**Kick-off memo: tracked solar panel cleaning robot**

A public utility with several solar parks is tendering for radio-controlled tracked robots that drive over the panels and scrub them with a powered roller brush, dry or wet. Its crews now use poles from the aisles and cannot reach the upper rows. We plan for 400 a year at a mid-market price.

What the utility needs:

- It cleans a strip 1,100 mm wide and travels at 20 m/min or more.
- It works on panels sloped up to 15° and crosses 40 mm steps between tables. The brush must follow the glass and ride over those steps.
- Water comes through the site's hose at 4 bar, with a G1/4 thread. The hose drags with up to 50 N and hangs with 15 N. It must not get under the tracks or into the brush, whichever way the machine turns. The water must wet the brush's full width.
- It runs at 24 V, to suit the site's chargers, for at least 5 hours on one charge.
- Two people carry it. The limit is 45 kg with batteries.
- Stowed complete, it fits a van shelf bay 1,300 mm wide, 1,350 mm deep and 350 mm high.
- It is protected to IP65 and works on panels as hot as 60 °C.
- Radio range is 100 m in open view. A stop button on the machine, or a lost radio link, must stop every drive, and the machine must then hold itself on the slope.
- The crew changes a worn brush and swaps batteries on site with hand tools.

We are a sheet-metal and machining shop. There is money for a few small moulds, but none for large moulds or press tools. Assembly is by hand, one machine at a time, so parts should go together without fitting work.

**Design reasoning**

**What the slope and the hose ask of each track**

At the 45 kg limit the weight is 441 N. On 15° that pulls downhill with 114 N, and the hose adds 50 N. I choose T10 toothed tracks on 24-tooth sprockets: 240 mm a turn, 38.2 mm pitch radius. Climbing then asks 164 / 2 × 0.0382 = 3.1 N m a side.

A skid turn on 385 mm of track at a friction of 0.7 needs 0.7 × 441 × 0.385 / 4 = 30 N m. Over the 524 mm between track centres that is 57 N, or 2.2 N m more. The sum is 5.3 N m, or 6.2 N m with the brush's 47 N against it. A 24 V, 100 W planetary gearmotor gives 7 N m rated and 14 N m peak at 104 rpm, which is 25 m/min. Its spring-applied brake closes when power goes.

**Two motors in one line across the belly**

Each motor lies in line with its sprocket. With gearhead and brake it is 170 mm long, plus an 8 mm mounting plate. Two take 356 mm of the 384 mm between the side plates. Setting them one behind the other would need another 56 mm of length, and only about 10 mm is free between the battery tray and the controller shelf.

The sprocket overhangs its bearing by 47.5 mm. Peak torque pulls the track with 14 / 0.0382 = 366 N, so the bearing sees 17 N m of tilting. The track's tension adds to that, so the double-row 3904's rating is still to be checked; a single-row bearing here would need a second one beside it. The motor's 12 mm shaft plugs into the axle with 0.1 mm of play, which keeps the axle's tilt out of the gearhead.

**Getting a low belly over a 40 mm step**

The belly sits 20 mm above the glass, to keep the motors and packs low. The motors reach down to 17 mm, so a shallow fold there drops the floor to 14 mm. Both ends of the belly rise at 52°. At 40 mm height the tread stands 5.6 mm ahead of the tub, so rubber meets the step before the belly does.

Between the end wheels, four bogies with eight road wheels rock ±4.8° and keep the track on uneven frames. The idler sits in a sliding block moved by a jack screw, so the track is tensioned from outside.

**A brush that floats**

A brush fixed to the body would have to lift the whole front at each step. I hinge the head instead, with the brush 140 mm from the hinge and the arms 24° below level. Swinging up 20° lifts the brush 140 × (sin 24° − sin 4°) = 47 mm, enough for the step's height. But its edge pushes at asin(26 / 66) = 23°, nearly along the arms, and hardly lifts them; the end plates need sloping skids.

A motor on the brush's end would make the head 1,320 mm wide, too much for the shelf. The motor therefore lies behind the beam, in line with the hinge, and drives the brush through a 1:1 toothed belt. That also keeps its weight off the glass. It gives 3.1 N m at 250 rpm, or 47 N at the rim of the 132 mm brush. Its cooling fan is a potted one rated IP65, as the usual IP55 lets some dust in.

The head weighs about 9 kg and turns about its hinge with some 9 N m. A finger on the beam rests on an adjustable slider 39 mm below the hinge, with 230 N. Two jack screws set the brush height. The head also folds up 100° and locks there for service.

Four 150° flat-fan nozzles, 266 mm apart, wet the glass ahead of the brush. At the lowest setting they are 46 mm up, so each fan is 2 × 46 × tan 75° = 343 mm wide and they still overlap and reach 20 mm past the brush.

**Keeping the hose away**

A hose from a fixed rear outlet falls under the tracks as soon as the robot reverses or turns. A swivelling boom on the lid carries it clear, except for slack that lies behind in reverse. The farthest corner to clear is the belt guard, about 670 mm from the swivel, so the boom reaches 765 mm from it.

It must pass over the 240 mm high beacon, and its underside is at 254 mm. The hose above it tops out at 339 mm, inside the 350 mm limit. The 15 N at the tip bends the 32 × 2 mm tube with 11 N m, only 8 MPa, where the weld leaves a yield of about 105 MPa. Water runs through a hollow brass spindle, on which the boom turns with two 6203 bearings.

The price is a lid that carries the boom. An 8 mm plate under the sheet spreads the load, and the boom must be parked and locked to the rear before the lid is opened. A gas spring then holds the lid.

**Two packs, kept apart**

I estimate 2.5 A for the tracks and 3.5 A for the brush. One 26 Ah pack would last 26 / 6 = 4.3 hours, which is too short. With two, the tracks have 10.4 hours, less a little for the controls on the same pack, and the brush 7.4. Each pack feeds its own drives through its own fuse and relay, so they are never in parallel. The power button and a lost link both drop the relays.

The tub is welded from 2 mm 5052 sheet, with a rim of 6063 angle. The rim's upstand sinks 2.5 mm into 8 mm foam under the lid, with a gutter outside. Membranes close the louvres.

**What 400 a year pays for**

Sheet parts are laser-cut or punched, then folded. Side plates, lugs and end plates are cut from 6061 plate, and their accurate holes are milled or made in jigs afterwards. Rails and beam are sawn 20 × 40 mm 6063 profile, whose slots let hinges and stops be set at assembly. Axles and pivots are turned stainless steel.

Only the wheels are moulded, in glass-filled PBT: twelve a robot, 4,800 a year, in three types. Motors, tracks, belts, bearings, brush sleeve, packs, latches, gas spring and water fittings are bought.

**Cables, assembly and service**

Motor leads run beside the packs, which lift out freely. The brush cable leaves through a gland to an in-line plug on the front rail. The aerial stands on the lid, outside the metal tub.

The tub is welded and coated first. Side plates, axles and motors follow, then wheels and tracks, rails, electrics, and the lid with its boom. The head is built on the bench and hung on two pins.

The handles sit on the side rails in line with the centre of mass, 103 mm ahead of the tub's middle. With them 60 mm further back, the head would have to be steadied or taken off for carrying. They are screwed on through the rails' upper slots, which leaves 33 mm above the tracks for a hand; at the rails' mid-height it would be 23 mm.

For a new brush, the right end plate's four screws and one keeper screw come out, and the sleeve slides off over the bearing. The belt stays on. The sleeve's plastic core has 6.5 mm of end float for growth on hot panels.

**Check against the brief**

- Cleaning width 1,100 mm: met.
- Speed: met, 25 m/min against 20, at rated motor speed.
- 15° slope: torque met. It needs a friction of about 0.4 with the hose, 0.5 with the brush as well, so wet grip is to be tested.
- 40 mm step: missed on wet glass, to be tested on dry. On the level, without the hose's drag, I estimate 6.1 N m a side and a friction of 0.84, so expect it on dry glass only. The front idlers must sit higher and further forward, so that the track meets the edge on a slant, with road wheels in their old place to carry the nose; how far has to be worked out from the wet grip, and it costs a longer track, a new place for the brush cable's gland and higher handles, so that a hand still fits above the raised tracks.
- Brush following the glass: not shown upwards without the skids, though there is 47 mm of lift, and missed downwards. The height stop keeps the brush from dropping below its setting, so hollows are to be tested. The slider needs a sprung, damped face that lets the head sink and still carries most of its weight; it must be tried for bounce at the brush's 250 rpm.
- Hose: G1/4 met; 4 bar and hose clearance to be tested. In reverse someone must take up its slack; the utility is to be asked who.
- Wetting the full width: met on geometry, to be tested on glass.
- 24 V and 5 hours: 24 V met, but whether the site's chargers suit lithium packs of 29.4 V when full is to be asked; 7.4 hours on estimated currents, to be tested.
- Mass: met on an estimate of 36.2 kg against 45.
- Shelf bay: met in width and depth, 1,184 mm and about 1,200 mm with the boom parked. The height of 339 mm isn't sure until a clip holds the hose's curve above the boom.
- IP65: met by the brush motor's cooling fan on its rating; the whole machine is to be tested.
- 60 °C and 100 m radio range: to be tested.
- Stopping and holding: provided by relays and brakes, to be tested on the slope. Its only stop button now is the power button; a red mushroom one must be added.
- Brush and battery change: met, with hand tools.
- Mid-market price: not costed; due before the offer.
- Assembly without fitting work: not shown; the tolerances from welded tub to side plates and rails are to be added up.

Two weak spots remain. There are no edge sensors, so the operator keeps the robot on the panels. It needs them at its corners, telling an edge from a 40 mm step far enough ahead to stop the robot downhill on wet glass; that distance is to be measured. The 14 mm under the motors is the lowest point, and debris will find it; it needs a plastic wear strip that spares the glass.

The model below doesn't have the raised idlers, the sprung slider, the skids, the hose clip, the wear strip, the mushroom button or the edge sensors yet. The last two hold up its release; the others must be in before we offer it to the utility.

design.py (build123d, millimetres) builds the pieces and their assembly, and ends with product, the parts list, where each made piece names the folder of its shop programs. Its other words: bodies: what moves as one, the first standing still; joins: how the copies of a body hold; joints: a tree, each at 0 in the pose drawn; stops: copies that meet at the end of a range; loops: pins that close a linkage; couples: gears, screws, belts and cables; rolls: how it runs on the floor; cables: drawn only; order: each copy with the way it comes from, and how far; show: about six seconds of the product at work; along: threaded on before the wire is fixed; yearly: how many are made in a year; spec: the ratings, loads, sizes and flows of such a product; drives: what moves each axis; tools: tool points with their payload. Part 1 of 4:

FILE: design.py
"""Tracked solar panel cleaning robot: 24 V carrier, hinged 1100 mm brush head and swivelling hose boom."""
import math

from build123d import *

# The brush leads toward -x, the robot's left side faces -y, and the glass is z = 0.

LEFT, RIGHT = -1, 1
SIDES = (LEFT, RIGHT)
PX, NX, PY, NY, PZ, NZ = (1, 0, 0), (-1, 0, 0), (0, 1, 0), (0, -1, 0), (0, 0, 1), (0, 0, -1)
ON = (Align.CENTER, Align.CENTER, Align.MIN)
LEAD = 0.5  # lead-in chamfer of seats and shaft ends
CLEAR = {3: 3.4, 4: 4.5, 5: 5.5, 6: 6.6, 10: 10.5}
PITCH = {3: 0.5, 4: 0.7, 5: 0.8, 6: 1, 10: 1.5, 12: 1.75}
SUNK = {4: 9, 5: 11.2, 6: 13.4}  # ISO 10642 heads
G18, G14 = (9.728, 0.907), (13.157, 1.337)  # ISO 228 G1/8 and G1/4: diameter, pitch


def tan(degrees):
    return math.tan(math.radians(degrees))


def polar(radius, degrees):
    return radius * math.cos(math.radians(degrees)), radius * math.sin(math.radians(degrees))


def plain(at, along, d, wall):
    return dict(at=at, along=along, d=d, depth=wall + 0.3 * d + 1, wall=wall)


def sunk(at, along, m, wall):
    return dict(plain(at, along, CLEAR[m], wall), countersink=SUNK[m])


def reamed(at, along, d, wall):
    return dict(plain(at, along, round(d - 0.2, 1), wall + 1.5), ream=d, wall=wall)


def tapped(at, along, m, length, through=False, pitch=None):
    pitch = pitch or PITCH[m]
    core, run = round((m - pitch) * 20) / 20, length + 2 * pitch * through
    return dict(at=at, along=along, d=core, depth=run + 2 * pitch + 0.3 * core, tap=m, tap_depth=run, pitch=pitch, wall=length)


# Tub and lid
SHEET, BEND = 2, 2
BODY_X, BODY_Y = 293, 200  # half length, half width
BELLY_Z, BELLY_X, BELLY_SLOPE = 20, 216, 52  # both ends of the belly lie behind the tread, which meets a 40 mm step first
STEP_Z, TUB_TOP, HEM_Z = 64, 165, 150
STEP_X = BELLY_X + (STEP_Z - BELLY_Z) / tan(BELLY_SLOPE)
TROUGH = [(160, BELLY_Z), (182, 14), (203, 14)]  # a shallow fold across the belly makes room for the track motors
INNER_X, INNER_Y, FLOOR_Z = BODY_X - SHEET, BODY_Y - SHEET, BELLY_Z + SHEET
LOUVRE, LOUVRE_YS, LOUVRE_Z = (76, 12, 5), (-116, 0, 116), 86
MEMBRANE = (90, 24, 0.3)  # it keeps water out of the louvres
RIM_W, RIM_H, RIM_Z = 10, 30, 158.5  # gutter, and an upstand that sinks 2.5 into the gasket
GASKET_W, GASKET_T = 14, 8
LID_TOP, LID_EDGE = 196, 167
GASKET_Z = LID_TOP - SHEET - GASKET_T
LID_HINGE_Y, LID_HINGE_Z, LID_OPEN = 125, 166, 100
LEAF_L, LEAF_W, LEAF_T, KNUCKLE, LEAF_HOLE = 40, 18, 2, 3.5, (12, 12)
LATCH_Y, LATCH_Z, LATCH_RIVETS = 142, 150, (-8, -22)
LATCH_PIVOT, BAIL_PIVOT, BAIL_Z, BAIL_REACH, KEEPER_HOLE = 6.2, -5, 4.6, 23, (10, 6.5)
BUTTON_Z, BUTTON_D = 144, 22
BUTTON_SLEEVE = (25, 1, 12)  # tube, wall, length: it brings the button's nut out from under the rim, where a socket goes on
BEACON_X, BEACON_SCREW, BEACON_LEAD, BEACON_THREAD = 195, 25, -22, (68, 2, 11, 17)
BEACON_HOLES = [tapped((0, s * BEACON_SCREW, 0), PZ, 4, 10) for s in SIDES]
BEACON_WELL = (30, 14)  # the aerial stands on the lid, its ground plane, inside the beacon's hollow plastic base
GLAND_AT = (-270, 84)
WALL_CLIP, LID_CLIP_XS, LID_CLIP_Y, CLIP_EYE = (227, 106), (-170, -20, 130), 45, (10, 3.6)
LID_AXIS = Vector(-BODY_X - KNUCKLE, 0, LID_HINGE_Z)
STAY_L, STAY_Y, STAY_TOP, STAY_FOOT_Z = 445, 174, (-177, 176), 125  # the lid's gas spring: length fully out, and the places of its pins
STAY_OPEN = LID_AXIS + (Vector(STAY_TOP[0], 0, STAY_TOP[1]) - LID_AXIS).rotate(Axis.Y, -LID_OPEN)
STAY_FOOT = (STAY_OPEN.X + math.sqrt(STAY_L ** 2 - (STAY_OPEN.Z - STAY_FOOT_Z) ** 2), STAY_FOOT_Z)  # the end of its stroke stops the lid, 100 from the hinge: 100 N on the lid's edge pull it with 650
STAY_LUG, STAY_LUG_SCREW = (36, 16, 18), 11
STAY_PIN_D, STAY_PIN_L, STAY_PIN_M, STAY_PIN_THREAD = 8, 12, 6, 11  # ISO 7379
STAY_LUG_Y = STAY_Y - (STAY_PIN_L + STAY_LUG[1]) / 2

# Running gear: T10 belts and wheels, ISO 17396
TOOTH_PITCH, TRACK_TEETH, END_TEETH, ROAD_TEETH, CORD = 10, 101, 24, 14, 0.925
AXLE_X, AXLE_Z = (TRACK_TEETH - END_TEETH) * TOOTH_PITCH / 4, 45
TRACK_W, TRACK_IN, KNOB_H, KNOB = 70, 27, 1.5, 5.6  # TRACK_IN: from the wall to the track
GUIDE_H, GUIDE_W = 4, 6  # K6 centre guide
DRAFT, WHEEL_WEB = tan(0.6), 3


def pitch_radius(teeth, pitch=TOOTH_PITCH):
    return teeth * pitch / 2 / math.pi


ROAD_Z = AXLE_Z - pitch_radius(END_TEETH) + pitch_radius(ROAD_TEETH)
BOGIE_X, BOGIE_Z, BOGIE_SPAN, BOGIE_T, BOGIE_FACE = 72, 68, 29, 15, 22
BOGIE_DROP, STOP_DROP, STOP_PIN, STOP_HOLE = BOGIE_Z - ROAD_Z, 30, 8, 13  # rocking and its stop
BOGIE_ROCK = 2 * math.degrees(math.asin((STOP_HOLE - STOP_PIN) / 4 / STOP_DROP))
WHEEL_BEARING, IDLER_BEARING, AXLE_BEARING = (10, 19, 5), (15, 28, 7), (20, 37, 13)  # 6800; 6902; 3904, whose two rows carry the overhung sprocket
SEAT_SINK, WHEEL_SPACER_L = 1.1, 58  # the spacer is 0.2 longer than the hub between its seats, so that the end screw doesn't load the balls
SEAT_PRESS = {WHEEL_BEARING: 0.08, IDLER_BEARING: 0.1}  # in glass-filled PBT, which hardly swells in water
WHEEL_SPACER_OUT, WHEEL_SPACER_IN = [(6.25, 0), (6.25, WHEEL_SPACER_L)], [(5.55, 0), (5.25, 0.3), (5.25, WHEEL_SPACER_L - 0.3), (5.55, WHEEL_SPACER_L)]
PLATE_T, PLATE_TOP, PLATE_END = 6, 143, 238  # track plates
PLATE_Y = INNER_Y - PLATE_T
STAY_POST, STAY_POST_SCREW = (50, 25, PLATE_Y - STAY_Y - STAY_PIN_L / 2), 17  # the gas spring's foot lies flat on the right plate
STAY_POST_XS = [STAY_FOOT[0] + s * STAY_POST_SCREW for s in SIDES]
STAY_POST_HOLES = [tapped((x, 0, STAY_POST[2]), NZ, m, STAY_POST[2], True) for x, m in ((-STAY_POST_SCREW, 5), (0, STAY_PIN_M), (STAY_POST_SCREW, 5))]
PLATE_WINDOWS = ((-172, 93, 104, 50), (0, 73, 100, 70), (120, 68, 56, 60))
GEARHEAD_D, GEARHEAD_L, MOTOR_L, BRAKE = 56, 50, 98, (50, 22)  # planetary gear motor in line with the axle, and its plate
GEARHEAD_BOSS, GEARHEAD_SCREWS = (32, 4), [polar(22, a) for a in (45, 135, 225, 315)]
GEARHEAD_SEAT = (GEARHEAD_BOSS[0] + 0.04, GEARHEAD_BOSS[1] + 0.2)
MOTOR_PLATE_T, MOTOR_SPIGOT, MOTOR_PLATE_BORE = 8, (29.96, 3), 22  # the spigot centres it in the axle housing
MOTOR_BOLTS = [(u * x, z) for x, z in ((33, 8), (24.75, 34.75)) for u in SIDES]  # the upper two pass the wall
MOTOR_PLATE_HOLES = [sunk((x, y, 0), NZ, 5, MOTOR_PLATE_T) for x, y in GEARHEAD_SCREWS] + [plain((x, y, 0), NZ, CLEAR[4], MOTOR_PLATE_T) for x, y in MOTOR_BOLTS]
HOUSING_D, HOUSING_L, HOUSING_FLAT, SPIGOT_D, SEAL = 56, 26, 25, 36, (20, 30, 7)
HOUSING_SCREWS = [polar(23.5, a) for a in (0, 60, 120, 180)]
HOUSING_SEAT, HOUSING_R, AXLE_R = 8, 18.49, 10.006  # N7 and m5
HOUSING_CLIP, BORE_CLIP = HOUSING_SEAT + AXLE_BEARING[2], (39, 1.6, 1.5)  # DIN 472: groove diameter, groove width, thickness
SHAFT_CLIP_SLOT = 1.3  # DIN 471: groove width
SHAFT_CLIP_T = 1.2  # ring thickness
SHAFT_CLIP_LUG = 4  # height of the lugs, across the ring
SHAFT_CLIP_B = 2.6  # ring's width opposite the gap
SHAFT_CLIP_HOLE = 2  # plier holes
SHAFT_CLIP_WIDE = 4  # width of a lug, along the ring
SHAFT_CLIP_GROOVE = 19  # groove diameter
SHAFT_CLIP_GAP = 3.6  # gap between the lugs, fitted
HOUSING_OUT = [(SPIGOT_D / 2 - LEAD, -7.5), (SPIGOT_D / 2, -7), (SPIGOT_D / 2, 0), (HOUSING_D / 2, 0), (HOUSING_D / 2, HOUSING_L - 1), (HOUSING_D / 2 - 1, HOUSING_L)]
HOUSING_IN = [(15.5, -7.5), (15, -7), (15, 5), (14, 5), (14, HOUSING_SEAT), (HOUSING_R, HOUSING_SEAT), (HOUSING_R, HOUSING_CLIP), (BORE_CLIP[0] / 2, HOUSING_CLIP),
              (BORE_CLIP[0] / 2, HOUSING_CLIP + BORE_CLIP[1]), (HOUSING_R, HOUSING_CLIP + BORE_CLIP[1]), (HOUSING_R, HOUSING_L - LEAD), (HOUSING_R + LEAD, HOUSING_L)]
HOUSING_HOLES = [tapped((x, y, 0), PZ, 4, 10) for x, y in HOUSING_SCREWS]
DRIVE_START, DRIVE_END, DRIVE_HEX, DRIVE_HEX_PLAY = -9, TRACK_IN + TRACK_W - 0.5, 14, 0.05  # a hexagon drives the sprocket over its whole width
DRIVE_AXLE_OUT = [(9.4, DRIVE_START), (AXLE_R, DRIVE_START + 1.5), (AXLE_R, HOUSING_SEAT - SHAFT_CLIP_SLOT), (SHAFT_CLIP_GROOVE / 2, HOUSING_SEAT - SHAFT_CLIP_SLOT), (SHAFT_CLIP_GROOVE / 2, HOUSING_SEAT), (AXLE_R, HOUSING_SEAT),
                  (AXLE_R, HOUSING_CLIP), (12, HOUSING_CLIP), (12, TRACK_IN), (7.9, TRACK_IN), (7.9, DRIVE_END - 1.5), (6.4, DRIVE_END)]
DRIVE_AXLE_HOLES = [tapped((0, 0, DRIVE_END), NZ, 6, 13)]
GEAR_SHAFT, GEAR_KEY, GEAR_KEY_Z = (12, 32), (4, 25), 18  # the gearhead's output
SOCKET_D, SOCKET_END, SOCKET_KEYWAY = 12.1, 18, (GEAR_KEY[0], 7.8, 15.5)  # its play keeps the axle's tilt out of the gearhead; DIN 6885 keyway: width, from the axis, its end
SOCKET = [(SOCKET_D / 2 + LEAD, DRIVE_START), (SOCKET_D / 2, DRIVE_START + LEAD), (SOCKET_D / 2, SOCKET_END), (5.5, SOCKET_END), (5.5, SOCKET_END + 0.5), (0, SOCKET_END + 3.8)]
FREE_SHOULDER = TRACK_IN + SEAT_SINK - BOGIE_FACE
FREE_END = FREE_SHOULDER + 2 * WHEEL_BEARING[2] + WHEEL_SPACER_L - 0.5  # short, so that the end screw clamps rings and spacer
FREE_HEX = 14  # axles
FREE_AXLE_OUT = [(4, -BOGIE_T), (5, 1 - BOGIE_T), (5, -2.6), (3.9, -2.6), (3.9, 0), (8.2, 0), (8.2, 4.5), (6.25, 4.5), (6.25, FREE_SHOULDER), (4.99, FREE_SHOULDER), (4.99, FREE_END - LEAD), (4.5, FREE_END)]
FREE_AXLE_HOLES = [tapped((0, 0, FREE_END), NZ, 6, 13)]
PIVOT_HEX, PIVOT_SHOULDER, PIVOT_END = 22, BOGIE_FACE - BOGIE_T - 1, BOGIE_FACE + 0.5
PIVOT_OUT = [(4, -22), (5, -21), (5, -2.6), (3.9, -2.6), (3.9, 0), (12.8, 0), (12.8, PIVOT_SHOULDER), (5.98, PIVOT_SHOULDER), (5.98, PIVOT_END - LEAD), (5.5, PIVOT_END)]
PIVOT_HOLES = [tapped((0, 0, PIVOT_END), NZ, 6, 13)]
BOGIE_HOLES = [reamed((0, 0, BOGIE_T), NZ, 14, BOGIE_T), plain((0, -STOP_DROP, BOGIE_T), NZ, STOP_HOLE, BOGIE_T)] + [tapped((s * BOGIE_SPAN, -BOGIE_DROP, BOGIE_T), NZ, 10, BOGIE_T, True) for s in SIDES]
BLOCK_FROM, BLOCK_TO, BLOCK_H, BLOCK_T = -23.5, 62.5, 30, 15
BLOCK_STUDS, BLOCK_SLACK, BLOCK_TAKE_UP = (32.5, 50.5), 14, 4  # the studs are fast in the wall; the track's guide clears the wheels from 12.6 of slack on
STUD_XS, JACK_OUT = [x - AXLE_X for x in BLOCK_STUDS], BLOCK_T / 2
JACK_RISE = 9  # the jack screw and its lug lie above a step's edge
JACK_Z = AXLE_Z + JACK_RISE
BLOCK_HOLES = [tapped((0, 0, BLOCK_T), NZ, 12, BLOCK_T, True), tapped((BLOCK_FROM, JACK_RISE, JACK_OUT), PX, 6, 15)]
IDLER_HEX, IDLER_SHOULDER = 19, TRACK_IN + SEAT_SINK - BLOCK_T
IDLER_STEP, IDLER_END = IDLER_SHOULDER + WHEEL_BEARING[2] + WHEEL_SPACER_L, FREE_END + BOGIE_FACE - BLOCK_T
IDLER_AXLE_OUT = [(4.8, 1 - BLOCK_T), (6, 2.2 - BLOCK_T), (6, -2.8), (4.8, -2.8), (4.8, 0), (11, 0), (11, 6), (9.25, 6), (9.25, IDLER_SHOULDER), (7.49, IDLER_SHOULDER),
                  (7.49, IDLER_STEP - 4), (6.25, IDLER_STEP - 1.5), (6.25, IDLER_STEP), (4.99, IDLER_STEP), (4.99, IDLER_END - LEAD), (4.5, IDLER_END)]
IDLER_AXLE_HOLES = [tapped((0, 0, IDLER_END), NZ, 6, 13)]
JACK_LUG, JACK_LUG_X, JACK_LUG_SCREW = (10, 25, 20), -226, 7.5
JACK_LUG_HOLES = [plain((-JACK_LUG[0] / 2, 0, JACK_OUT), PX, CLEAR[6], JACK_LUG[0])] + [tapped((0, s * JACK_LUG_SCREW, 0), PZ, 4, 10) for s in SIDES]

# Rails: 20 x 40 profile, slot 6
RAIL_W, RAIL_H, RAIL_Z, SLOT_OFF, LIP, CORE_D = 20, 40, 123, 10, 1.6, 4.2
SLOT = [(3.1, 0), (3.1, LIP), (5.5, LIP), (5.5, 3.4), (2.8, 6.1)]  # half a slot: across, depth
VOID = [(8.3, 2.9), (6, 2.9), (2.8, 6.1)]
RAIL_END, RAIL_BOLTS, FRONT_RAIL_Y, CAP_T = 158, (-260, 143), 307, 3
RAIL_Y, RAIL_FACE = BODY_Y + RAIL_W / 2, -BODY_X - RAIL_W
HANDLE_X, HANDLE_PITCH, HANDLE_OUT, HANDLE_FOOT = -103, 120, 42, 6  # in line with the centre of mass
HANDLE_Z = RAIL_Z + SLOT_OFF  # in the upper slot, a hand fits between handle and track
HANDLE_XS = [HANDLE_X + s * HANDLE_PITCH / 2 for s in SIDES]
SLOTS = (-SLOT_OFF, SLOT_OFF)
SINK_D, SINK_DEEP = 10.5, SLOT[-1][1]  # counterbores through the slots' lips seat the screws on the rail's core
FRONT_TIE_Y = 75
FRONT_RAIL_BOLTS = [s * y for s in SIDES for y in (RAIL_Y, FRONT_TIE_Y)]
SIDE_RAIL_HOLES = ([plain((x, RAIL_W / 2, z), NY, CLEAR[5], RAIL_W) for x in RAIL_BOLTS for z in SLOTS] + [plain((x, RAIL_W / 2, z), NY, CLEAR[6], RAIL_W) for x in HANDLE_XS for z in SLOTS]  # in both slots, so that one rail suits both sides
                   + [tapped((-BODY_X, 0, z), PX, 5, 18) for z in SLOTS])
FRONT_RAIL_HOLES = [plain((x, RAIL_W / 2, z), NY, CLEAR[5], RAIL_W) for x in FRONT_RAIL_BOLTS for z in SLOTS]


def stud_thread(outside):
    """From the tip to the relief: diameter, pitch, from z, to z."""
    m = 2 * outside[1][0]
    return m, PITCH[m], outside[0][1], outside[2][1]


def track_plate_holes(s):
    """Drilled from the inner face, y = 0, except the stay post's screw holes, which are sunk from the outer face."""
    way = (0, s, 0)
    return ([sunk((AXLE_X + x, 0, AXLE_Z + z), way, 4, PLATE_T) for x, z in HOUSING_SCREWS]
            + [tapped((AXLE_X + x, 0, AXLE_Z + z), way, 4, PLATE_T, True) for x, z in MOTOR_BOLTS[:2]]
            + [tapped((x, 0, AXLE_Z), way, 6, PLATE_T, True) for x in STUD_XS]
            + [reamed((u * BOGIE_X, 0, BOGIE_Z - STOP_DROP), way, STOP_PIN - 0.03, PLATE_T) for u in SIDES]
            + [sunk((x, PLATE_T, STAY_FOOT[1]), NY, 5, PLATE_T) for x in STAY_POST_XS] * (s == RIGHT)
            + [plain((x, 0, z), way, d, PLATE_T) for x, z, d in WALL_BOLTS])


WALL_BOLTS = ([(AXLE_X + x, AXLE_Z + z, CLEAR[4]) for x, z in MOTOR_BOLTS[2:]] + [(JACK_LUG_X, JACK_Z + s * JACK_LUG_SCREW, CLEAR[4]) for s in SIDES]
              + [(x, RAIL_Z + z, CLEAR[5]) for x in RAIL_BOLTS for z in SLOTS] + [(x, HANDLE_Z, CLEAR[6]) for x in HANDLE_XS])

# Head: x runs along the arms from the hinge, which the brush motor is in line with
HINGE_X, TILT = -384, 24
HEAD_DOWN, HEAD_LIFT, HEAD_UP = 10, 20, 100  # it floats between the first two, and folds up for service as far as the water tube has room
PULLEY_TEETH, BELT_TEETH, BELT_PITCH, BELT_W, PULLEY_L = 24, 80, 5, 15, 20  # HTD 5M
ARM = (BELT_TEETH - PULLEY_TEETH) * BELT_PITCH / 2
HEAD = Location((HINGE_X, 0, RAIL_Z), (0, -TILT, 0))
BEAM_X, BEAM_Y, BEAM_SINKS = -49, 560, (-358, 358)
BEAM_REAR, BEAM_FRONT = BEAM_X + RAIL_W / 2, BEAM_X - RAIL_W / 2
BEAM_HOLES = [tapped((s * BEAM_Y, 0, z), (-s, 0, 0), 5, 14) for s in SIDES for z in SLOTS]
FOOT, FOOT_SCREW, LUG_T, PIN_D = (50, 40, 6), 17, 10, 12
CHASSIS_LUG_Y, HEAD_LUG_Y = 257, 268
CHASSIS_LUG, HEAD_LUG = (RAIL_FACE - FOOT[2] - HINGE_X, 20), (-BEAM_REAR - FOOT[2], 18)  # foot to pin, nose radius
FOOT_HOLES = [sunk((0, y, 0), PZ, 5, FOOT[2]) for y in SLOTS] + [plain((s * FOOT_SCREW, y, 0), PZ, CLEAR[5], FOOT[2]) for s in SIDES for y in SLOTS]


def lug_holes(reach):
    return [reamed((0, 0, LUG_T / 2), NZ, PIN_D, LUG_T)] + [tapped((reach, y, 0), NX, 5, 13) for y in SLOTS]


# Folded up, the head stops on a dowel in each head lug, and an index plunger in the left chassis lug locks it
FOLD_R, FOLD_DOWEL, FOLD_DOWEL_IN, FOLD_GROOVE, FOLD_MOUTH = 13.5, (5, 10), 6, (6, 3.5), 17
FOLD_ANGLE = 180 + TILT - HEAD_UP  # between the two lugs
LOCK_D, LOCK_PITCH, LOCK_PIN, LOCK_TRAVEL, LOCK_STUD, LOCK_HEX, LOCK_KNOB, LOCK_RING = 8, 1, 4, 4, 15, (10, 5), (18, 17), 4.5
CHASSIS_LUG_HOLES = lug_holes(CHASSIS_LUG[0]) + [tapped((FOLD_R, 0, -LUG_T / 2), PZ, LOCK_D, LUG_T, True, LOCK_PITCH)]
HEAD_LUG_HOLES = (lug_holes(HEAD_LUG[0]) + [dict(at=(FOLD_R, 0, -LUG_T / 2), along=PZ, d=FOLD_DOWEL[0] - 0.2, depth=FOLD_DOWEL_IN + 2.2, ream=FOLD_DOWEL[0] - 0.03)]
                  + [dict(at=(*polar(FOLD_R, s * FOLD_ANGLE), -LUG_T / 2), along=PZ, d=LOCK_PIN + 0.3, depth=LOCK_TRAVEL + 2) for s in SIDES])
STOP_W, STOP_BACK, CHEEK_T, STOP_LOW, SHELF_Z, SHELF_T = 80, 8, 6, 80, 103, 7
CHEEK_NOSE, CHEEK_KNEE, CHEEK_Z, STOP_SCREW_Y = -47, -30, 115, 20
STOP_JACK, JACK_HEAD = (33, 85), 3.5  # y, z of the jack screws, whose hexagon heads lie at the bracket's open sides for a spanner
FINGER, FINGER_Z, FINGER_T, FINGER_SCREW_Y = (43, 61, 6), -34, 12, 25
FINGER_TOE, FINGER_TIP = 12, 3  # the toe bears 39 below the hinge, which keeps the head's bounce well above the brush's speed


def finger_reach(tilt):
    """x of the toe's round edge with the arms at that tilt."""
    x, z = BEAM_REAR + FINGER[0] - FINGER_TIP, FINGER_Z - FINGER_TOE + FINGER_TIP
    return HINGE_X + x * math.cos(math.radians(tilt)) - z * math.sin(math.radians(tilt)) + FINGER_TIP


SLIDER_X, SLIDER_TRAVEL, SLIDER_Z = finger_reach(TILT), finger_reach(TILT + HEAD_DOWN) - finger_reach(TILT), SHELF_Z - SHELF_T
SLIDER, LOCK_AT = (25, STOP_W, 20), (19, 10)  # it hangs under the bracket's shelf on two lock screws
STOP_HOLES = ([plain((0, s * STOP_SCREW_Y, RAIL_Z + z), NX, CLEAR[5], STOP_BACK) for s in SIDES for z in SLOTS]
              + [tapped((0, s * STOP_JACK[0], STOP_JACK[1]), NX, 5, STOP_BACK, True) for s in SIDES])
SLIDER_HOLES = [tapped((LOCK_AT[0], s * LOCK_AT[1], 0), NZ, 5, 14) for s in SIDES]
FINGER_HOLES = [plain((0, s * FINGER_SCREW_Y, z - FINGER_Z), PX, CLEAR[5], FINGER[2]) for s in SIDES for z in SLOTS]
END_T, END_R, IDLE_R, BRUSH_BEARING, END_LIP_D = 12, 31, 25, (15, 32, 9), 28  # 6002
WAVE_OD, WAVE_ID, WAVE_T, WAVE_HIGH = 31.6, 26.4, 0.4, 1.6
DRIVE_SEAT = (BRUSH_BEARING[1] + 0.02, BRUSH_BEARING[2])  # H7, so that the plates slip on and off: bore, depth
IDLE_SEAT = (DRIVE_SEAT[0], BRUSH_BEARING[2] + WAVE_HIGH)  # a wave spring holds the brush against the drive plate, and takes up the sawn lengths of beam and tube
CORNER_L, CORNER_T, CORNER_BRACE, CORNER_WINDOW, CORNER_SCREW = 38, 6, 18, 14, 30
CORNER_OUT = [(0, 0), (CORNER_L, 0), (CORNER_L, CORNER_T), (CORNER_BRACE, CORNER_T), (CORNER_T, CORNER_BRACE), (CORNER_T, CORNER_L), (0, CORNER_L)]
CORNER_IN = [(CORNER_T, CORNER_T), (CORNER_WINDOW, CORNER_T), (CORNER_T, CORNER_WINDOW)]
CORNER_HOLES = [plain((0, CORNER_SCREW, z), PX, CLEAR[5], CORNER_T) for z in SLOTS] + [tapped((CORNER_SCREW, 0, z), PY, 5, CORNER_T, True) for z in SLOTS]
END_SCREWS = [(x, y) for x in (BEAM_X, BEAM_FRONT - CORNER_SCREW) for y in SLOTS]
IDLE_PLATE_HOLES = [sunk((x, y, END_T), NZ, 5, END_T) for x, y in END_SCREWS]
BRUSH_MOTOR_D, BRUSH_MOTOR_L, BRUSH_PILOT, BELT_TAKE_UP = 52, 165, 25, 3
BRUSH_MOTOR_SCREWS = [polar(20, a) for a in (45, 135, 225, 315)]
GUARD_H, GUARD_WALL, GUARD_BOSS, GUARD_SCREWS, GUARD_SINK = 29, 3, 15, (-31, -109), (10, 9)
GUARD_THREADS = [tapped((x, 0, END_T), NZ, 5, END_T, True) for x in GUARD_SCREWS]
PULLEY_OUT, PULLEY_KEY = 17, (4, 14)  # from the end plate's inner face
BRUSH_L, BRUSH_D, SLEEVE_D, TUBE_D, TUBE_WALL, TUFT_RINGS, TUFTS, FRINGE = 1100, 132, 50, 38, 1.5, 48, 30, 10
CROSS_PIN, CROSS_PIN_IN = 5, 20
SLEEVE_BORE, SLEEVE_FLOAT = 38.8, 3  # the PP core has this room at the keeper screw and again in its slots, as it outgrows the tube by 4.4 at 60 C
STUB_GAP, DRIVE_FLANGE, IDLE_FLANGE = BEAM_Y - BRUSH_L / 2, 3, 8  # tube, stubs
STUB_R, STUB_SEAT, STUB_PULLEY = TUBE_D / 2 - TUBE_WALL - 0.1, 7.505, STUB_GAP + PULLEY_OUT  # the bearing seats are m5


def stub_root(flange):
    return [(STUB_R - 1, -30), (STUB_R, -29), (STUB_R, 0), (TUBE_D / 2, 0), (TUBE_D / 2, flange), (10, flange), (10, STUB_GAP), (STUB_SEAT, STUB_GAP)]


IDLE_STUB_OUT = stub_root(IDLE_FLANGE) + [(STUB_SEAT, 27.5), (7, 28)]
DRIVE_STUB_OUT = stub_root(DRIVE_FLANGE) + [(STUB_SEAT, STUB_PULLEY - LEAD), (7, STUB_PULLEY), (5.99, STUB_PULLEY), (5.99, STUB_PULLEY + PULLEY_L - LEAD), (5.5, STUB_PULLEY + PULLEY_L)]
STUB_PIN = [plain((STUB_R, 0, -CROSS_PIN_IN), NX, CROSS_PIN, 2 * STUB_R)]
IDLE_STUB_HOLES = [tapped((0, 0, 28), NZ, 6, 14)]
SLEEVE_KEEPER = [tapped((TUBE_D / 2, 0, IDLE_FLANGE / 2), NX, 4, 10)]
TUBE_HOLES = [plain((TUBE_D / 2, 0, BRUSH_L / 2 - CROSS_PIN_IN), NX, CROSS_PIN, TUBE_D)]
COLLAR_L = 14
COLLAR_OUT = [(10, 0), (10.5, LEAD), (10.5, COLLAR_L - 1), (9.5, COLLAR_L)]
COLLAR_IN = [(7.9, 0), (7.6, 0.3), (7.6, 9.5), (3.3, 9.5), (3.3, COLLAR_L - 3.4), (6.7, COLLAR_L)]
COVER_T, COVER_R, COVER_FROM, COVER_TO, COVER_SCREWS = 1.5, 29, -540, -376, (-531, -385)
FAN, FAN_HOLES = (40, 10), [(u * 16, v * 16) for u in SIDES for v in SIDES]  # 40 mm fan, holes 32 apart

# Spray frame and bar, in the robot's coordinates
SPRAY_T, SPRAY_TOP, SPRAY_FRONT, SPRAY_ARM_Y, SPRAY_ARM_W, SPRAY_TIE = 3, 162, -593, 220, 28, (-508, -482)
BAR, BAR_Z, BAR_Y, BAR_SCREW = (35, 20, 2), 101, 412, (7, 112)
NOZZLE_X, NOZZLE_YS, LINE_Z, LINE_D, LINE_STOP = -613, (-399, -133, 133, 399), 123, 8, 8
NOZZLE_SOCKET, NOZZLE_SEAL = 8, (5.5, 9.5, 2.4)  # the fitting's stud squeezes a flat seal in the socket to 2
BAR_HOLES = ([plain((NOZZLE_X - SPRAY_FRONT, y, 0), PZ, 10, BAR[2]) for y in NOZZLE_YS]
             + [plain((0, s * SPRAY_ARM_Y + u * BAR_SCREW[0], BAR_SCREW[1] - BAR_Z), NX, CLEAR[4], BAR[2]) for s in SIDES for u in SIDES])

# Swivel and boom: z from the top of the pedestal
SWIVEL_X, PEDESTAL_H, PEDESTAL_L, PEDESTAL_Y, PEDESTAL_FOOT, PEDESTAL_T = -245, 42, 56, 32, 51, 4
SWIVEL_Z = LID_TOP + PEDESTAL_H
PEDESTAL_SCREWS = [(u * 20, v * 43) for u in SIDES for v in SIDES]
PEDESTAL_HOLES = [plain((x, y, PEDESTAL_T), NZ, CLEAR[5], PEDESTAL_T) for x, y in PEDESTAL_SCREWS]
BACKING = (56, 356, 8)  # it leads the boom's moment to the lid's skirts
BACKING_EAR = (STAY_TOP[0] - SWIVEL_X + 24, 90, 140)  # it carries the stay's lug: x of its end, y of its root and of its end
BACKING_Z = LID_TOP - SHEET - BACKING[2]
BACKING_HOLES = ([tapped((x, y, BACKING[2]), NZ, 5, BACKING[2], True) for x, y in PEDESTAL_SCREWS]
                 + [tapped((STAY_TOP[0] - SWIVEL_X + s * STAY_LUG_SCREW, STAY_LUG_Y, BACKING[2]), NZ, 5, BACKING[2], True) for s in SIDES])
STAY_LUG_HOLES = ([tapped((0, STAY_LUG[1] / 2, STAY_TOP[1] - BACKING_Z), NY, STAY_PIN_M, STAY_LUG[1], True)]
                  + [plain((s * STAY_LUG_SCREW, 0, 0), NZ, CLEAR[5], STAY_LUG[2]) for s in SIDES])
SWIVEL_BEARING, LOWER_Z, UPPER_Z, NUT_Z = (17, 40, 12), 6, 40, 52  # 6203
OUTLET_Z, OUTLET_FLAT, WATER_BORE, SPINDLE_TOP = -18, 10.5, 8, 74.5
INLET_RING, OUTLET_RING = (14, 18, 1.5), (10, 13.5, 1)  # DIN 7603 A sealing rings, on flats as wide as ISO 1179 asks
LOWER_O_RING, UPPER_O_RING, WEEP_Z, WEEP_WAY = (7.8, 63.5), (7, 71.5), 66.5, -25  # the cap's bore radius and z; the bore is stepped, so that neither ring rubs over the weep hole
O_RING_CORD, O_RING_GROOVE = 1.5, (1.2, 2.1)


def seal_land(bore, z):
    land, root, half = bore - 0.04, bore - O_RING_GROOVE[0], O_RING_GROOVE[1] / 2
    return [(land, z - half), (root, z - half), (root, z + half), (land, z + half), (land, z + 2)]


SPINDLE_R = 8.49  # g6: the inner rings slip on and are clamped
SPINDLE_OUT = [(12, -35), (13, -34), (13, -PEDESTAL_T), (SPINDLE_R, -PEDESTAL_T), (SPINDLE_R, NUT_Z - 1.5), (7.7, NUT_Z - 1.5), (7.7, NUT_Z + 0.5), (SPINDLE_R, NUT_Z + 0.5), (SPINDLE_R, 57),
               (LOWER_O_RING[0] - 0.04, 58), *seal_land(*LOWER_O_RING), (UPPER_O_RING[0] - 0.04, 67), *seal_land(*UPPER_O_RING), (6.5, SPINDLE_TOP)]
LOCK_THREAD = (17, 1, 58, NUT_Z + 0.5)
SPINDLE_BORE = [dict(at=(0, 0, SPINDLE_TOP), along=NZ, d=WATER_BORE, depth=SPINDLE_TOP - OUTLET_Z + 1.5)]
SPINDLE_PORT = [tapped((-OUTLET_FLAT, 0, OUTLET_Z), PX, G18[0], 8, pitch=G18[1])]
DISC_OUT, DISC_IN = [(24, 0), (24, 2.5), (23.5, 3), (11.5, 3), (11.5, LOWER_Z)], [(9, 0), (8.6, 0.4), (8.6, LOWER_Z)]
SPACER_L = UPPER_Z - LOWER_Z - SWIVEL_BEARING[2]
# Before the lid is lifted the boom is parked to the rear, where an index plunger in the back of the hub drops into the clamped spacer
PARK_WAY, PARK_Z, PARK_FLAT, PARK_R = 170, LOWER_Z + SWIVEL_BEARING[2] + SPACER_L / 2, 24.2, 18.6
PARK_PITCH, PARK_STUD, PARK_HEX, PARK_KNOB, PARK_SEAT_W = 0.75, 5, (10, 4), (21, 13.5), 14
SPACER_OUT = [(11, 0), (11, 3), (PARK_R - LEAD, 3), (PARK_R, 3 + LEAD), (PARK_R, SPACER_L - 3 - LEAD), (PARK_R - LEAD, SPACER_L - 3), (11, SPACER_L - 3), (11, SPACER_L)]
SPACER_IN = [(9, 0), (8.6, 0.4), (8.6, SPACER_L)]
SPACER_HOLES = [plain((*polar(PARK_R, PARK_WAY), SPACER_L / 2), (*polar(-1, PARK_WAY), 0), LOCK_PIN + 0.3, PARK_R - SPACER_IN[-1][0])]
HUB_R, HUB_FROM, HUB_TO = 25, 4, 64
HUB_OUT = [(HUB_R - LEAD, HUB_FROM), (HUB_R, HUB_FROM + LEAD), (HUB_R, HUB_TO - LEAD), (HUB_R - LEAD, HUB_TO)]
HUB_SEAT, HUB_LIP = 19.99, 18  # one N7 bore for both turning outer rings, which lie between its lip and the cap
CAP_TOP, INLET_Z, INLET_FLAT, CAP_R = 92, 81, 14.5, 19.97
INLET_SEAT, OUTLET_SEAT = INLET_FLAT + INLET_RING[2], OUTLET_FLAT + OUTLET_RING[2]
CAP_SCREW_Z, CAP_SCREW_WAYS, CAP_GROOVE = 57, [(*polar(1, a), 0) for a in (135, 225)], (19, 2.1)  # the cap comes off for new O-rings
HUB_HOLES = [tapped((HUB_R * x, HUB_R * y, CAP_SCREW_Z), (-x, -y, 0), 4, 5.5, True) for x, y, _ in CAP_SCREW_WAYS]
PARK_HOLES = [tapped((*polar(PARK_FLAT, PARK_WAY), PARK_Z), (*polar(-1, PARK_WAY), 0), LOCK_D, PARK_STUD, True, PARK_PITCH)]
CAP_OUT = ([(CAP_R - LEAD, NUT_Z), (CAP_R, NUT_Z + LEAD)] + [(r, CAP_SCREW_Z + s * CAP_GROOVE[1]) for s in SIDES for r in (CAP_GROOVE[0], CAP_R)[::s]]
           + [(CAP_R, 63), (18, 63), (18, CAP_TOP - 1), (17, CAP_TOP)])
CAP_IN = [(17, NUT_Z), (15.5, 59), (8.6, 59), (LOWER_O_RING[0], 60.5), (LOWER_O_RING[0], 68), (UPPER_O_RING[0], 69.5), (UPPER_O_RING[0], 76), (6.5, 76), (6.5, 85), (0, 88.9)]
CAP_PORTS = [tapped((INLET_FLAT, 0, INLET_Z), NX, G14[0], 10, pitch=G14[1]), dict(at=(*polar(18, WEEP_WAY), WEEP_Z), along=(*polar(-1, WEEP_WAY), 0), d=2.5, depth=13)]  # inlet, weep hole
BOOM_Z, BOOM_D, BOOM_WALL, BOOM_L, BOOM_SWING, BOOM_SLOT = 32, 32, 2, 765, -77.5, (402, 76, 16)
PLUG_R, PLUG_PIN, PLUG_PIN_IN = 13.9, (3, 8), 8
BOOM_HOLES = [plain((BOOM_L - PLUG_PIN_IN, 0, -BOOM_D / 2), PZ, PLUG_PIN[0], BOOM_WALL)]
PLUG_HOLES = [plain((PLUG_R, 0, -PLUG_PIN_IN), NX, PLUG_PIN[0], 6)]
PLUG_OUT, PLUG_IN = [(13, -15), (PLUG_R, -13), (PLUG_R, 0), (BOOM_D / 2, 0), (BOOM_D / 2, 2.5), (15.5, 3)], [(9, -15), (8, -14), (8, 2), (9, 3)]
HOSE_D, HOSE_BORE, HOSE_FROM, HOSE_CURL = 13, 8, 74, 22
HOSE_END = Location((BOOM_L + 6, 0, BOOM_Z), (0, 90 - HOSE_CURL, 0)) * Pos(0, 0, 26)
HOSE_PATH = [(HOSE_FROM, 0, INLET_Z), (130, 0, INLET_Z), (250, 0, 106), (450, 0, BOOM_Z), (BOOM_L + 6, 0, BOOM_Z), tuple(HOSE_END.position)]

# Packs and controller
PACK, PACK_X, PACK_GAP, TRAY_H = (190, 133, 70), 60, 11, 22  # 7S10P of 18650 cells
TRAY = (PACK[0] + 2 * SHEET + 1, 2 * PACK[1] + PACK_GAP + 2 * SHEET + 1)
TRAY_SCREWS = (-60, 0, 60)
PACK_Z = FLOOR_Z + SHEET
STRAP, STRAP_SPAN = (20, 28, 2), (35, 50, 65)  # each pack's carrying strap: wide, high, thick; half lengths of grip, arch and feet
CLAMP_BAR, PILLAR_L = (30, 100, 5), 60
BOARD, BOARD_X, SHELF_H, SHELF_Y, SHELF_FOOT, STANDOFF_L = (170, 120, 1.6), -137, 36, 68, 88, 10
BOARD_Z = FLOOR_Z + SHELF_H - SHEET + STANDOFF_L
BOARD_SCREWS = [(x, s * 55) for x in (-80, 42, 80) for s in SIDES]
SHELF_SCREWS = [(u * 70, v * 80) for u in SIDES for v in SIDES]
SHELF_NOTCH = (-76, 18)  # the feet end short of the belly's front slope: x, height
PACK_SOCKETS = {"J1": (75, 32), "J2": (75, -14)}  # tracks, brush
MOTOR_SOCKETS = {"J3": (-58, 53), "J4": (-20, 53), "J5": (18, 53)}  # brush, left track, right track
SIGNAL_SOCKETS = {"J6": (-60, -53), "J7": (-42, -53), "J8": (-24, -53), "J9": (-6, -53), "J10": (24, -53)}  # fan, beacon, brakes, button
RADIO_AT, TEST_PAD, XT60_PINS, XT30_PINS = (-68, -26), (75, 43.5), 7.2, 5


def facing(at, z_dir, x_dir=None):
    return Location(Plane(at, x_dir=x_dir, z_dir=z_dir))


def cut(holes):
    """Drills, taps, reams and countersinks the part under construction."""
    for h in holes:
        r, tip = h["d"] / 2, h["d"] / 2 / tan(59)
        wide = h.get("tap", h.get("ream", h["d"])) / 2
        step = h.get("tap_depth", h["depth"] - tip)
        mouth = [(h["countersink"] / 2, 0), (r, h["countersink"] / 2 - r)] if "countersink" in h else [(wide, 0)]
        rest = [(r, step), (r, h["depth"] - tip)] if "tap" in h else []
        with Locations(facing(h["at"], h["along"])):
            add(spun([(0, 0), *mouth, (wide, step), *rest, (0, h["depth"])]), mode=Mode.SUBTRACT)


def spun(points):
    with BuildPart() as part:
        with BuildSketch(Plane.XZ):
            Polygon(*points, align=None)
        revolve(axis=Axis.Z)
    return part.part


def turned(outside, bore=()):
    """A round body from its outside and its bore, both as (radius, z) with z rising."""
    ends = ([] if bore and bore[-1][1] == outside[-1][1] else [(0, outside[-1][1])]), ([] if bore else [(0, outside[0][1])])
    return spun([*outside, *ends[0], *bore[::-1], *ends[1]])


def ring(outer, inner, z0, z1):
    return spun([(inner / 2, z0), (outer / 2, z0), (outer / 2, z1), (inner / 2, z1)])

def folded(path, t, radius):
    """Section of a bent sheet whose metal lies to the left of path."""
    path = [Vector(p) for p in path]
    ways = [(b - a).normalized() for a, b in zip(path, path[1:])]
    lefts = [Vector(-w.Y, w.X) for w in ways]
    inner = [p + (a + b) * t / (1 + a.dot(b)) for p, a, b in zip(path, [lefts[0], *lefts], [*lefts, lefts[-1]])]
    convex = [a.cross(b).Z > 0 for a, b in zip(ways, ways[1:])]
    with BuildSketch() as section:
        with BuildLine():
            FilletPolyline(*path, radius=[radius + t * c for c in convex])
            FilletPolyline(*inner, radius=[radius + t * (not c) for c in convex])
            Line(path[0], inner[0])
            Line(path[-1], inner[-1])
        make_face()
    return section.sketch


def block(x0, x1, y0, y1, z0, z1, mode=Mode.ADD):
    with Locations(((x0 + x1) / 2, (y0 + y1) / 2, (z0 + z1) / 2)):
        Box(abs(x1 - x0), abs(y1 - y0), abs(z1 - z0), mode=mode)


def pierce(spots, way, d, length):
    with Locations(*[facing(at, way) for at in spots]):
        Cylinder(d / 2, length, mode=Mode.SUBTRACT)


def keyseat(radius, z, key, mode=Mode.SUBTRACT):
    """DIN 6885 seat on the +x side of a shaft, or with Mode.ADD the key in it."""
    with Locations(facing((radius - 0.6 * key[0] - 0.1, 0, z), PX, PZ)):
        add(make_key(key), mode=mode)


def angle_section(w, h, t):
    return [(0, 0), (w, 0), (w, t), (t, t), (t, h), (0, h)]


# ---------------------------------------------------------------- tub and lid
def louvre_hood():
    long, wide, high = LOUVRE
    with BuildPart() as hood:
        with BuildSketch(Plane.YZ):
            Polygon((-wide / 2, 0), (wide / 2, 0), (-wide / 2, high), align=None)
        extrude(amount=long / 2, both=True)
        with BuildSketch(Plane.XZ):
            Polygon((-long / 2, 0), (long / 2, 0), (long / 2 - high, high), (high - long / 2, high), align=None)
        extrude(amount=wide, both=True, mode=Mode.INTERSECT)
    return hood.part


def tub_outline(top):
    half = [(BELLY_X, BELLY_Z), (STEP_X, STEP_Z), (BODY_X, STEP_Z), (BODY_X, top)]
    return [(-x, z) for x, z in half[::-1]] + TROUGH + half


def make_tub_shell(louvres=True):
    with BuildPart() as shell:
        extrude(Plane.XZ * folded(tub_outline(TUB_TOP), SHEET, BEND), amount=INNER_Y, both=True)
        pierce([(BODY_X, 0, BUTTON_Z)], PX, BUTTON_D + 0.2, 3 * SHEET)
        pierce([(BODY_X, s * LATCH_Y, LATCH_Z + z) for s in SIDES for z in LATCH_RIVETS], PX, 3.2, 3 * SHEET)
        pierce([(-BODY_X, s * LID_HINGE_Y + u * LEAF_HOLE[1], LID_HINGE_Z - LEAF_HOLE[0]) for s in SIDES for u in SIDES], PX, 4.2, 3 * SHEET)
        pierce([(-BODY_X, s * FRONT_TIE_Y, RAIL_Z + z) for s in SIDES for z in SLOTS], PX, CLEAR[5], 3 * SHEET)
        pierce([(PACK_X + x, 0, BELLY_Z) for x in TRAY_SCREWS], PZ, CLEAR[6], 3 * SHEET)
        pierce([(BOARD_X + x, y, BELLY_Z) for x, y in SHELF_SCREWS], PZ, CLEAR[4], 3 * SHEET)
        for x, mode in ((BODY_X, Mode.ADD), (INNER_X, Mode.SUBTRACT)) if louvres else ():
            with Locations(*[facing((x, y, LOUVRE_Z), PX, PY) for y in LOUVRE_YS]):
                add(louvre_hood(), mode=mode)
    return shell.part


def wall_cutouts(extra):
    with Locations((AXLE_X, AXLE_Z)):
        Circle(SPIGOT_D / 2 + 0.2, mode=Mode.SUBTRACT)
    for x, z, d in [(s * BOGIE_X, BOGIE_Z, CLEAR[10]) for s in SIDES] + extra:
        with Locations((x, z)):
            Circle(d / 2, mode=Mode.SUBTRACT)


def tub_side(s):
    """Inner face at y = 0; the top edge is hemmed outward."""
    bead = TUB_TOP - SHEET - BEND
    holes = WALL_BOLTS + [(AXLE_X + x, AXLE_Z + z, CLEAR[4]) for x, z in HOUSING_SCREWS] + [(u * BOGIE_X, BOGIE_Z - STOP_DROP, STOP_PIN + 1) for u in SIDES]
    holes += [(x, AXLE_Z, CLEAR[6]) for x in STUD_XS]
    with BuildPart() as side:
        with BuildSketch(Plane.XZ) as wall:
            Polygon(*tub_outline(bead), align=None)
            fillet(wall.vertices().filter_by(lambda v: v.Y < bead), SHEET + BEND)
            wall_cutouts(holes + [(*GLAND_AT, 16.2), (*WALL_CLIP, 3.2)] * (s == LEFT))
        extrude(amount=SHEET, dir=(0, s, 0))
        with BuildSketch(Plane.YZ):
            with Locations((s * (SHEET + BEND), bead)):
                Circle(SHEET + BEND)
                Circle(BEND, mode=Mode.SUBTRACT)
                Rectangle(20, 20, align=(Align.CENTER, Align.MAX), mode=Mode.SUBTRACT)
            with Locations((s * (1.5 * SHEET + 2 * BEND), bead)):
                Rectangle(SHEET, bead - HEM_Z, align=(Align.CENTER, Align.MAX))
        extrude(amount=BODY_X, both=True)
    return side.part


def make_tub_side_left():
    return tub_side(LEFT)


def make_tub_side_right():
    return tub_side(RIGHT)


def rim(half):
    """The heel lies on x, the foot points to +y and meets the wall; both ends are mitred."""
    with BuildPart() as angle:
        with BuildSketch(Plane.YZ):
            Polygon(*angle_section(RIM_W, RIM_H, SHEET), align=None)
        extrude(amount=half, both=True)
        with BuildSketch():
            Polygon((RIM_W - half, 0), (half - RIM_W, 0), (half, RIM_W), (-half, RIM_W), align=None)
        extrude(amount=RIM_H, mode=Mode.INTERSECT)
    return angle.part


def make_side_rim():
    return rim(INNER_X)


def make_end_rim():
    return rim(INNER_Y)


def make_button_sleeve():
    d, wall, long = BUTTON_SLEEVE
    return ring(d, d - 2 * wall, 0, long)


def track_plate(s, drilled=True):
    low = FLOOR_Z + 0.5
    knee = (PLATE_END, low + (PLATE_END - BELLY_X + SHEET) * tan(BELLY_SLOPE))
    ear, foot = RAIL_BOLTS[0] - 15, BELLY_X - SHEET
    with BuildPart() as plate:
        with BuildSketch(Plane.XZ) as outline:
            Polygon((-foot, low), (foot, low), knee, (PLATE_END, 95), (RAIL_END, PLATE_TOP), (ear, PLATE_TOP), (ear, PLATE_TOP - RAIL_H),
                    (-PLATE_END, PLATE_TOP - RAIL_H), (-knee[0], knee[1]), align=None)
            fillet(outline.vertices(), 4)
            for x, z, long, high in PLATE_WINDOWS:
                with Locations((x, z)):
                    RectangleRounded(long, high, 12, mode=Mode.SUBTRACT)
            wall_cutouts([])
        extrude(amount=PLATE_T, dir=(0, s, 0))
        cut(track_plate_holes(s) * drilled)
    return plate.part


def make_track_plate_left():
    return track_plate(LEFT)


def make_track_plate_right():
    return track_plate(RIGHT)


def make_lid():
    flat_x, flat_y, low = INNER_X - BEND, INNER_Y - BEND, LID_TOP - SHEET - BEND
    with BuildPart() as lid:
        for plane, half, flat in ((Plane.XZ, BODY_X, flat_y), (Plane.YZ, BODY_Y, flat_x)):
            extrude(plane * folded([(half, LID_EDGE), (half, LID_TOP), (-half, LID_TOP), (-half, LID_EDGE)], SHEET, BEND), amount=flat, both=True)
        for s in SIDES:  # the end skirts lap the side skirts, with a gap for the brake
            block(s * INNER_X, s * BODY_X, -BODY_Y, BODY_Y, LID_EDGE, low)
            block(0.8 - INNER_X, INNER_X - 0.8, s * INNER_Y, s * BODY_Y, LID_EDGE, low)
        pierce([(SWIVEL_X + x, y, LID_TOP) for x, y in PEDESTAL_SCREWS], PZ, CLEAR[5], 3 * SHEET)
        pierce([(BEACON_X, s * BEACON_SCREW, LID_TOP) for s in SIDES], PZ, CLEAR[4], 3 * SHEET)
        pierce([(BEACON_X + BEACON_LEAD, 0, LID_TOP)], PZ, 10, 3 * SHEET)
        pierce([(BEACON_X, 0, LID_TOP)], PZ, CLEAR[6], 3 * SHEET)
        pierce([(BODY_X, s * LATCH_Y + u * KEEPER_HOLE[1], LATCH_Z + BAIL_REACH + KEEPER_HOLE[0]) for s in SIDES for u in SIDES], PX, 3.2, 3 * SHEET)
        pierce([(-BODY_X, s * LID_HINGE_Y + u * LEAF_HOLE[1], LID_HINGE_Z + LEAF_HOLE[0]) for s in SIDES for u in SIDES], PX, 4.2, 3 * SHEET)
    return lid.part


GASKET_HALF = {"side": INNER_X - BEND, "end": INNER_Y - BEND - GASKET_W}


def gasket(half):
    with BuildPart() as strip:
        Box(2 * half, GASKET_W, GASKET_T, align=ON)
    return strip.part


def make_side_gasket():
    return gasket(GASKET_HALF["side"])


def make_end_gasket():
    return gasket(GASKET_HALF["end"])


def make_backing_plate(drilled=True):
    x, y, (end, root, knee) = BACKING[0] / 2, BACKING[1] / 2, BACKING_EAR
    with BuildPart() as plate:
        with BuildSketch() as outline:
            Polygon((-x, -y), (x, -y), (x, root), (end, knee), (end, y), (-x, y), align=None)
            fillet(outline.vertices(), 4)
        extrude(amount=BACKING[2])
        cut(BACKING_HOLES * drilled)
    return plate.part


def make_stay_lug():
    with BuildPart() as lug:
        Box(*STAY_LUG, align=(Align.CENTER, Align.CENTER, Align.MAX))
        cut(STAY_LUG_HOLES)
    return lug.part


def make_stay_post():
    with BuildPart() as post:
        Box(*STAY_POST, align=ON)
        cut(STAY_POST_HOLES)
    return post.part


def make_battery_tray():
    x, y = TRAY[0] / 2, TRAY[1] / 2
    with BuildPart() as tray:
        for plane, half, flat in ((Plane.XZ, x, y), (Plane.YZ, y, x)):
            extrude(plane * folded([(-half, TRAY_H), (-half, 0), (half, 0), (half, TRAY_H)], SHEET, BEND), amount=flat - SHEET - BEND - 1, both=True)
        pierce([(u, 0, 0) for u in TRAY_SCREWS], PZ, CLEAR[6], 3 * SHEET)
    return tray.part


def make_clamp_bar():
    with BuildPart() as bar:
        with BuildSketch():
            RectangleRounded(*CLAMP_BAR[:2], 6)
            Circle(CLEAR[6] / 2, mode=Mode.SUBTRACT)
        extrude(amount=CLAMP_BAR[2])
    return bar.part


def hat(foot, half, high, t):
    return folded([(foot, t), (half, t), (half, high), (-half, high), (-half, t), (-foot, t)], t, t)


def make_board_shelf():
    with BuildPart() as shelf:
        extrude(Plane.YZ * hat(SHELF_FOOT, SHELF_Y, SHELF_H, SHEET), amount=BOARD[0] / 2 + 4, both=True)
        block(-BOARD[0], SHELF_NOTCH[0], -SHELF_FOOT, SHELF_FOOT, 0, SHELF_NOTCH[1], Mode.SUBTRACT)
        pierce([(x, y, SHELF_H) for x, y in BOARD_SCREWS], PZ, 4.2, 3 * SHEET)
        pierce([(x, y, 0) for x, y in SHELF_SCREWS], PZ, CLEAR[4], 3 * SHEET)
    return shelf.part


def make_controller_board():
    with BuildPart() as board:
        with BuildSketch():
            Rectangle(*BOARD[:2])
            with Locations(*BOARD_SCREWS):
                Circle(1.6, mode=Mode.SUBTRACT)
            with Locations(TEST_PAD):
                Circle(1, mode=Mode.SUBTRACT)
            for sockets, (dx, dy), d in ((PACK_SOCKETS, (0, XT60_PINS / 2), 4.5), (MOTOR_SOCKETS, (XT30_PINS / 2, 0), 2.7)):
                with Locations(*[(x + s * dx, y + s * dy) for x, y in sockets.values() for s in SIDES]):
                    Circle(d / 2, mode=Mode.SUBTRACT)
        extrude(amount=BOARD[2])
    return board.part


# ---------------------------------------------------------------- running gear: z points outward
def make_axle_housing():
    with BuildPart() as housing:
        add(turned(HOUSING_OUT, HOUSING_IN))
        block(-HOUSING_D, HOUSING_D, HOUSING_FLAT, HOUSING_D, 0, HOUSING_L, Mode.SUBTRACT)
        cut(HOUSING_HOLES)
    return housing.part


def drive_hexagon():
    with BuildSketch() as section:
        RegularPolygon((DRIVE_HEX - DRIVE_HEX_PLAY) / 2, 6, major_radius=False)
    return section.sketch


def make_drive_axle():
    start, (wide, deep, end) = DRIVE_AXLE_OUT[0][1], SOCKET_KEYWAY
    with BuildPart() as axle:
        add(turned(DRIVE_AXLE_OUT, SOCKET))
        block(0, deep, -wide / 2, wide / 2, start, end, Mode.SUBTRACT)
        with BuildSketch(Plane.XY.offset(TRACK_IN)):
            Circle(DRIVE_HEX)
            add(drive_hexagon(), mode=Mode.SUBTRACT)
        extrude(amount=TRACK_W, mode=Mode.SUBTRACT)
        cut(DRIVE_AXLE_HOLES)
    return axle.part


def hexagon_stud(outside, flats, holes):
    with BuildPart() as stud:
        add(turned(outside))
        with BuildSketch():
            RegularPolygon(flats / 2, 6, major_radius=False)
        extrude(amount=100, both=True, mode=Mode.INTERSECT)
        cut(holes)
    return stud.part


def make_free_axle():
    return hexagon_stud(FREE_AXLE_OUT, FREE_HEX, FREE_AXLE_HOLES)


def make_idler_axle():
    return hexagon_stud(IDLER_AXLE_OUT, IDLER_HEX, IDLER_AXLE_HOLES)


def make_wheel_spacer():
    return turned(WHEEL_SPACER_OUT, WHEEL_SPACER_IN)


def make_bogie_pivot():
    return hexagon_stud(PIVOT_OUT, PIVOT_HEX, PIVOT_HOLES)


def hull(circles):
    """Outline round circles (x, y, r) that are given anticlockwise."""
    tangents = []
    for (x, y, r), (u, v, q) in zip(circles, circles[1:] + circles[:1]):
        out = math.degrees(math.atan2(v - y, u - x) - math.acos((r - q) / math.hypot(u - x, v - y)))
        tangents += [Vector(x, y) + polar(r, out), Vector(u, v) + polar(q, out)]
    with BuildSketch() as outline:
        Polygon(*tangents, align=None)
        for x, y, r in circles:
            with Locations((x, y)):
                Circle(r)
    return outline.sketch


def motor_plate_outline():
    (low_left, low_right, top_left, top_right), (_, _, foot_left, foot_right) = MOTOR_BOLTS, GEARHEAD_SCREWS
    return hull([(*foot_left, 8), (*foot_right, 8), *[(*spot, 6) for spot in (low_right, top_right, top_left, low_left)]])


def make_motor_plate():
    """Its face on the track plate is z = 0; the gearhead's boss sits in the recess behind."""
    (spigot, high), bore, back = MOTOR_SPIGOT, MOTOR_PLATE_BORE / 2, -MOTOR_PLATE_T
    seat, floor = GEARHEAD_SEAT[0] / 2, back + GEARHEAD_SEAT[1]
    with BuildPart() as plate:
        extrude(motor_plate_outline(), amount=MOTOR_PLATE_T, dir=NZ)
        add(turned([(spigot / 2, 0), (spigot / 2, high - LEAD), (spigot / 2 - LEAD, high)]))
        add(turned([(seat + LEAD, back), (seat, back + LEAD), (seat, floor), (bore, floor), (bore, high)]), mode=Mode.SUBTRACT)
        cut(MOTOR_PLATE_HOLES)
    return plate.part


def make_bogie(drilled=True):
    with BuildPart() as bogie:
        extrude(hull([(0, 0, 17), (-BOGIE_SPAN, -BOGIE_DROP, 12), (BOGIE_SPAN, -BOGIE_DROP, 12)]), amount=BOGIE_T)
        cut(BOGIE_HOLES * drilled)
    return bogie.part


def block_slot():
    start, end = BLOCK_STUDS[0] - BLOCK_SLACK, BLOCK_STUDS[1] + BLOCK_TAKE_UP
    with BuildSketch() as slot:
        with Locations(((start + end) / 2, 0)):
            SlotCenterToCenter(end - start, CLEAR[6])
    return slot.sketch


def make_tension_block():
    with BuildPart() as slide:
        block(BLOCK_FROM, BLOCK_TO, -BLOCK_H / 2, BLOCK_H / 2, 0, BLOCK_T)
        extrude(block_slot(), amount=BLOCK_T, mode=Mode.SUBTRACT)
        cut(BLOCK_HOLES)
    return slide.part


def make_tension_lug():
    with BuildPart() as lug:
        Box(*JACK_LUG, align=ON)
        cut(JACK_LUG_HOLES)
    return lug.part


def guide_groove(teeth, reach):
    tip = pitch_radius(teeth) - CORD
    root, half = tip - GUIDE_H - 0.6, GUIDE_W / 2 + 0.4
    return spun([(root, 1 - half), (tip, -half), (reach, -half), (reach, half), (tip, half), (root, half - 1)])
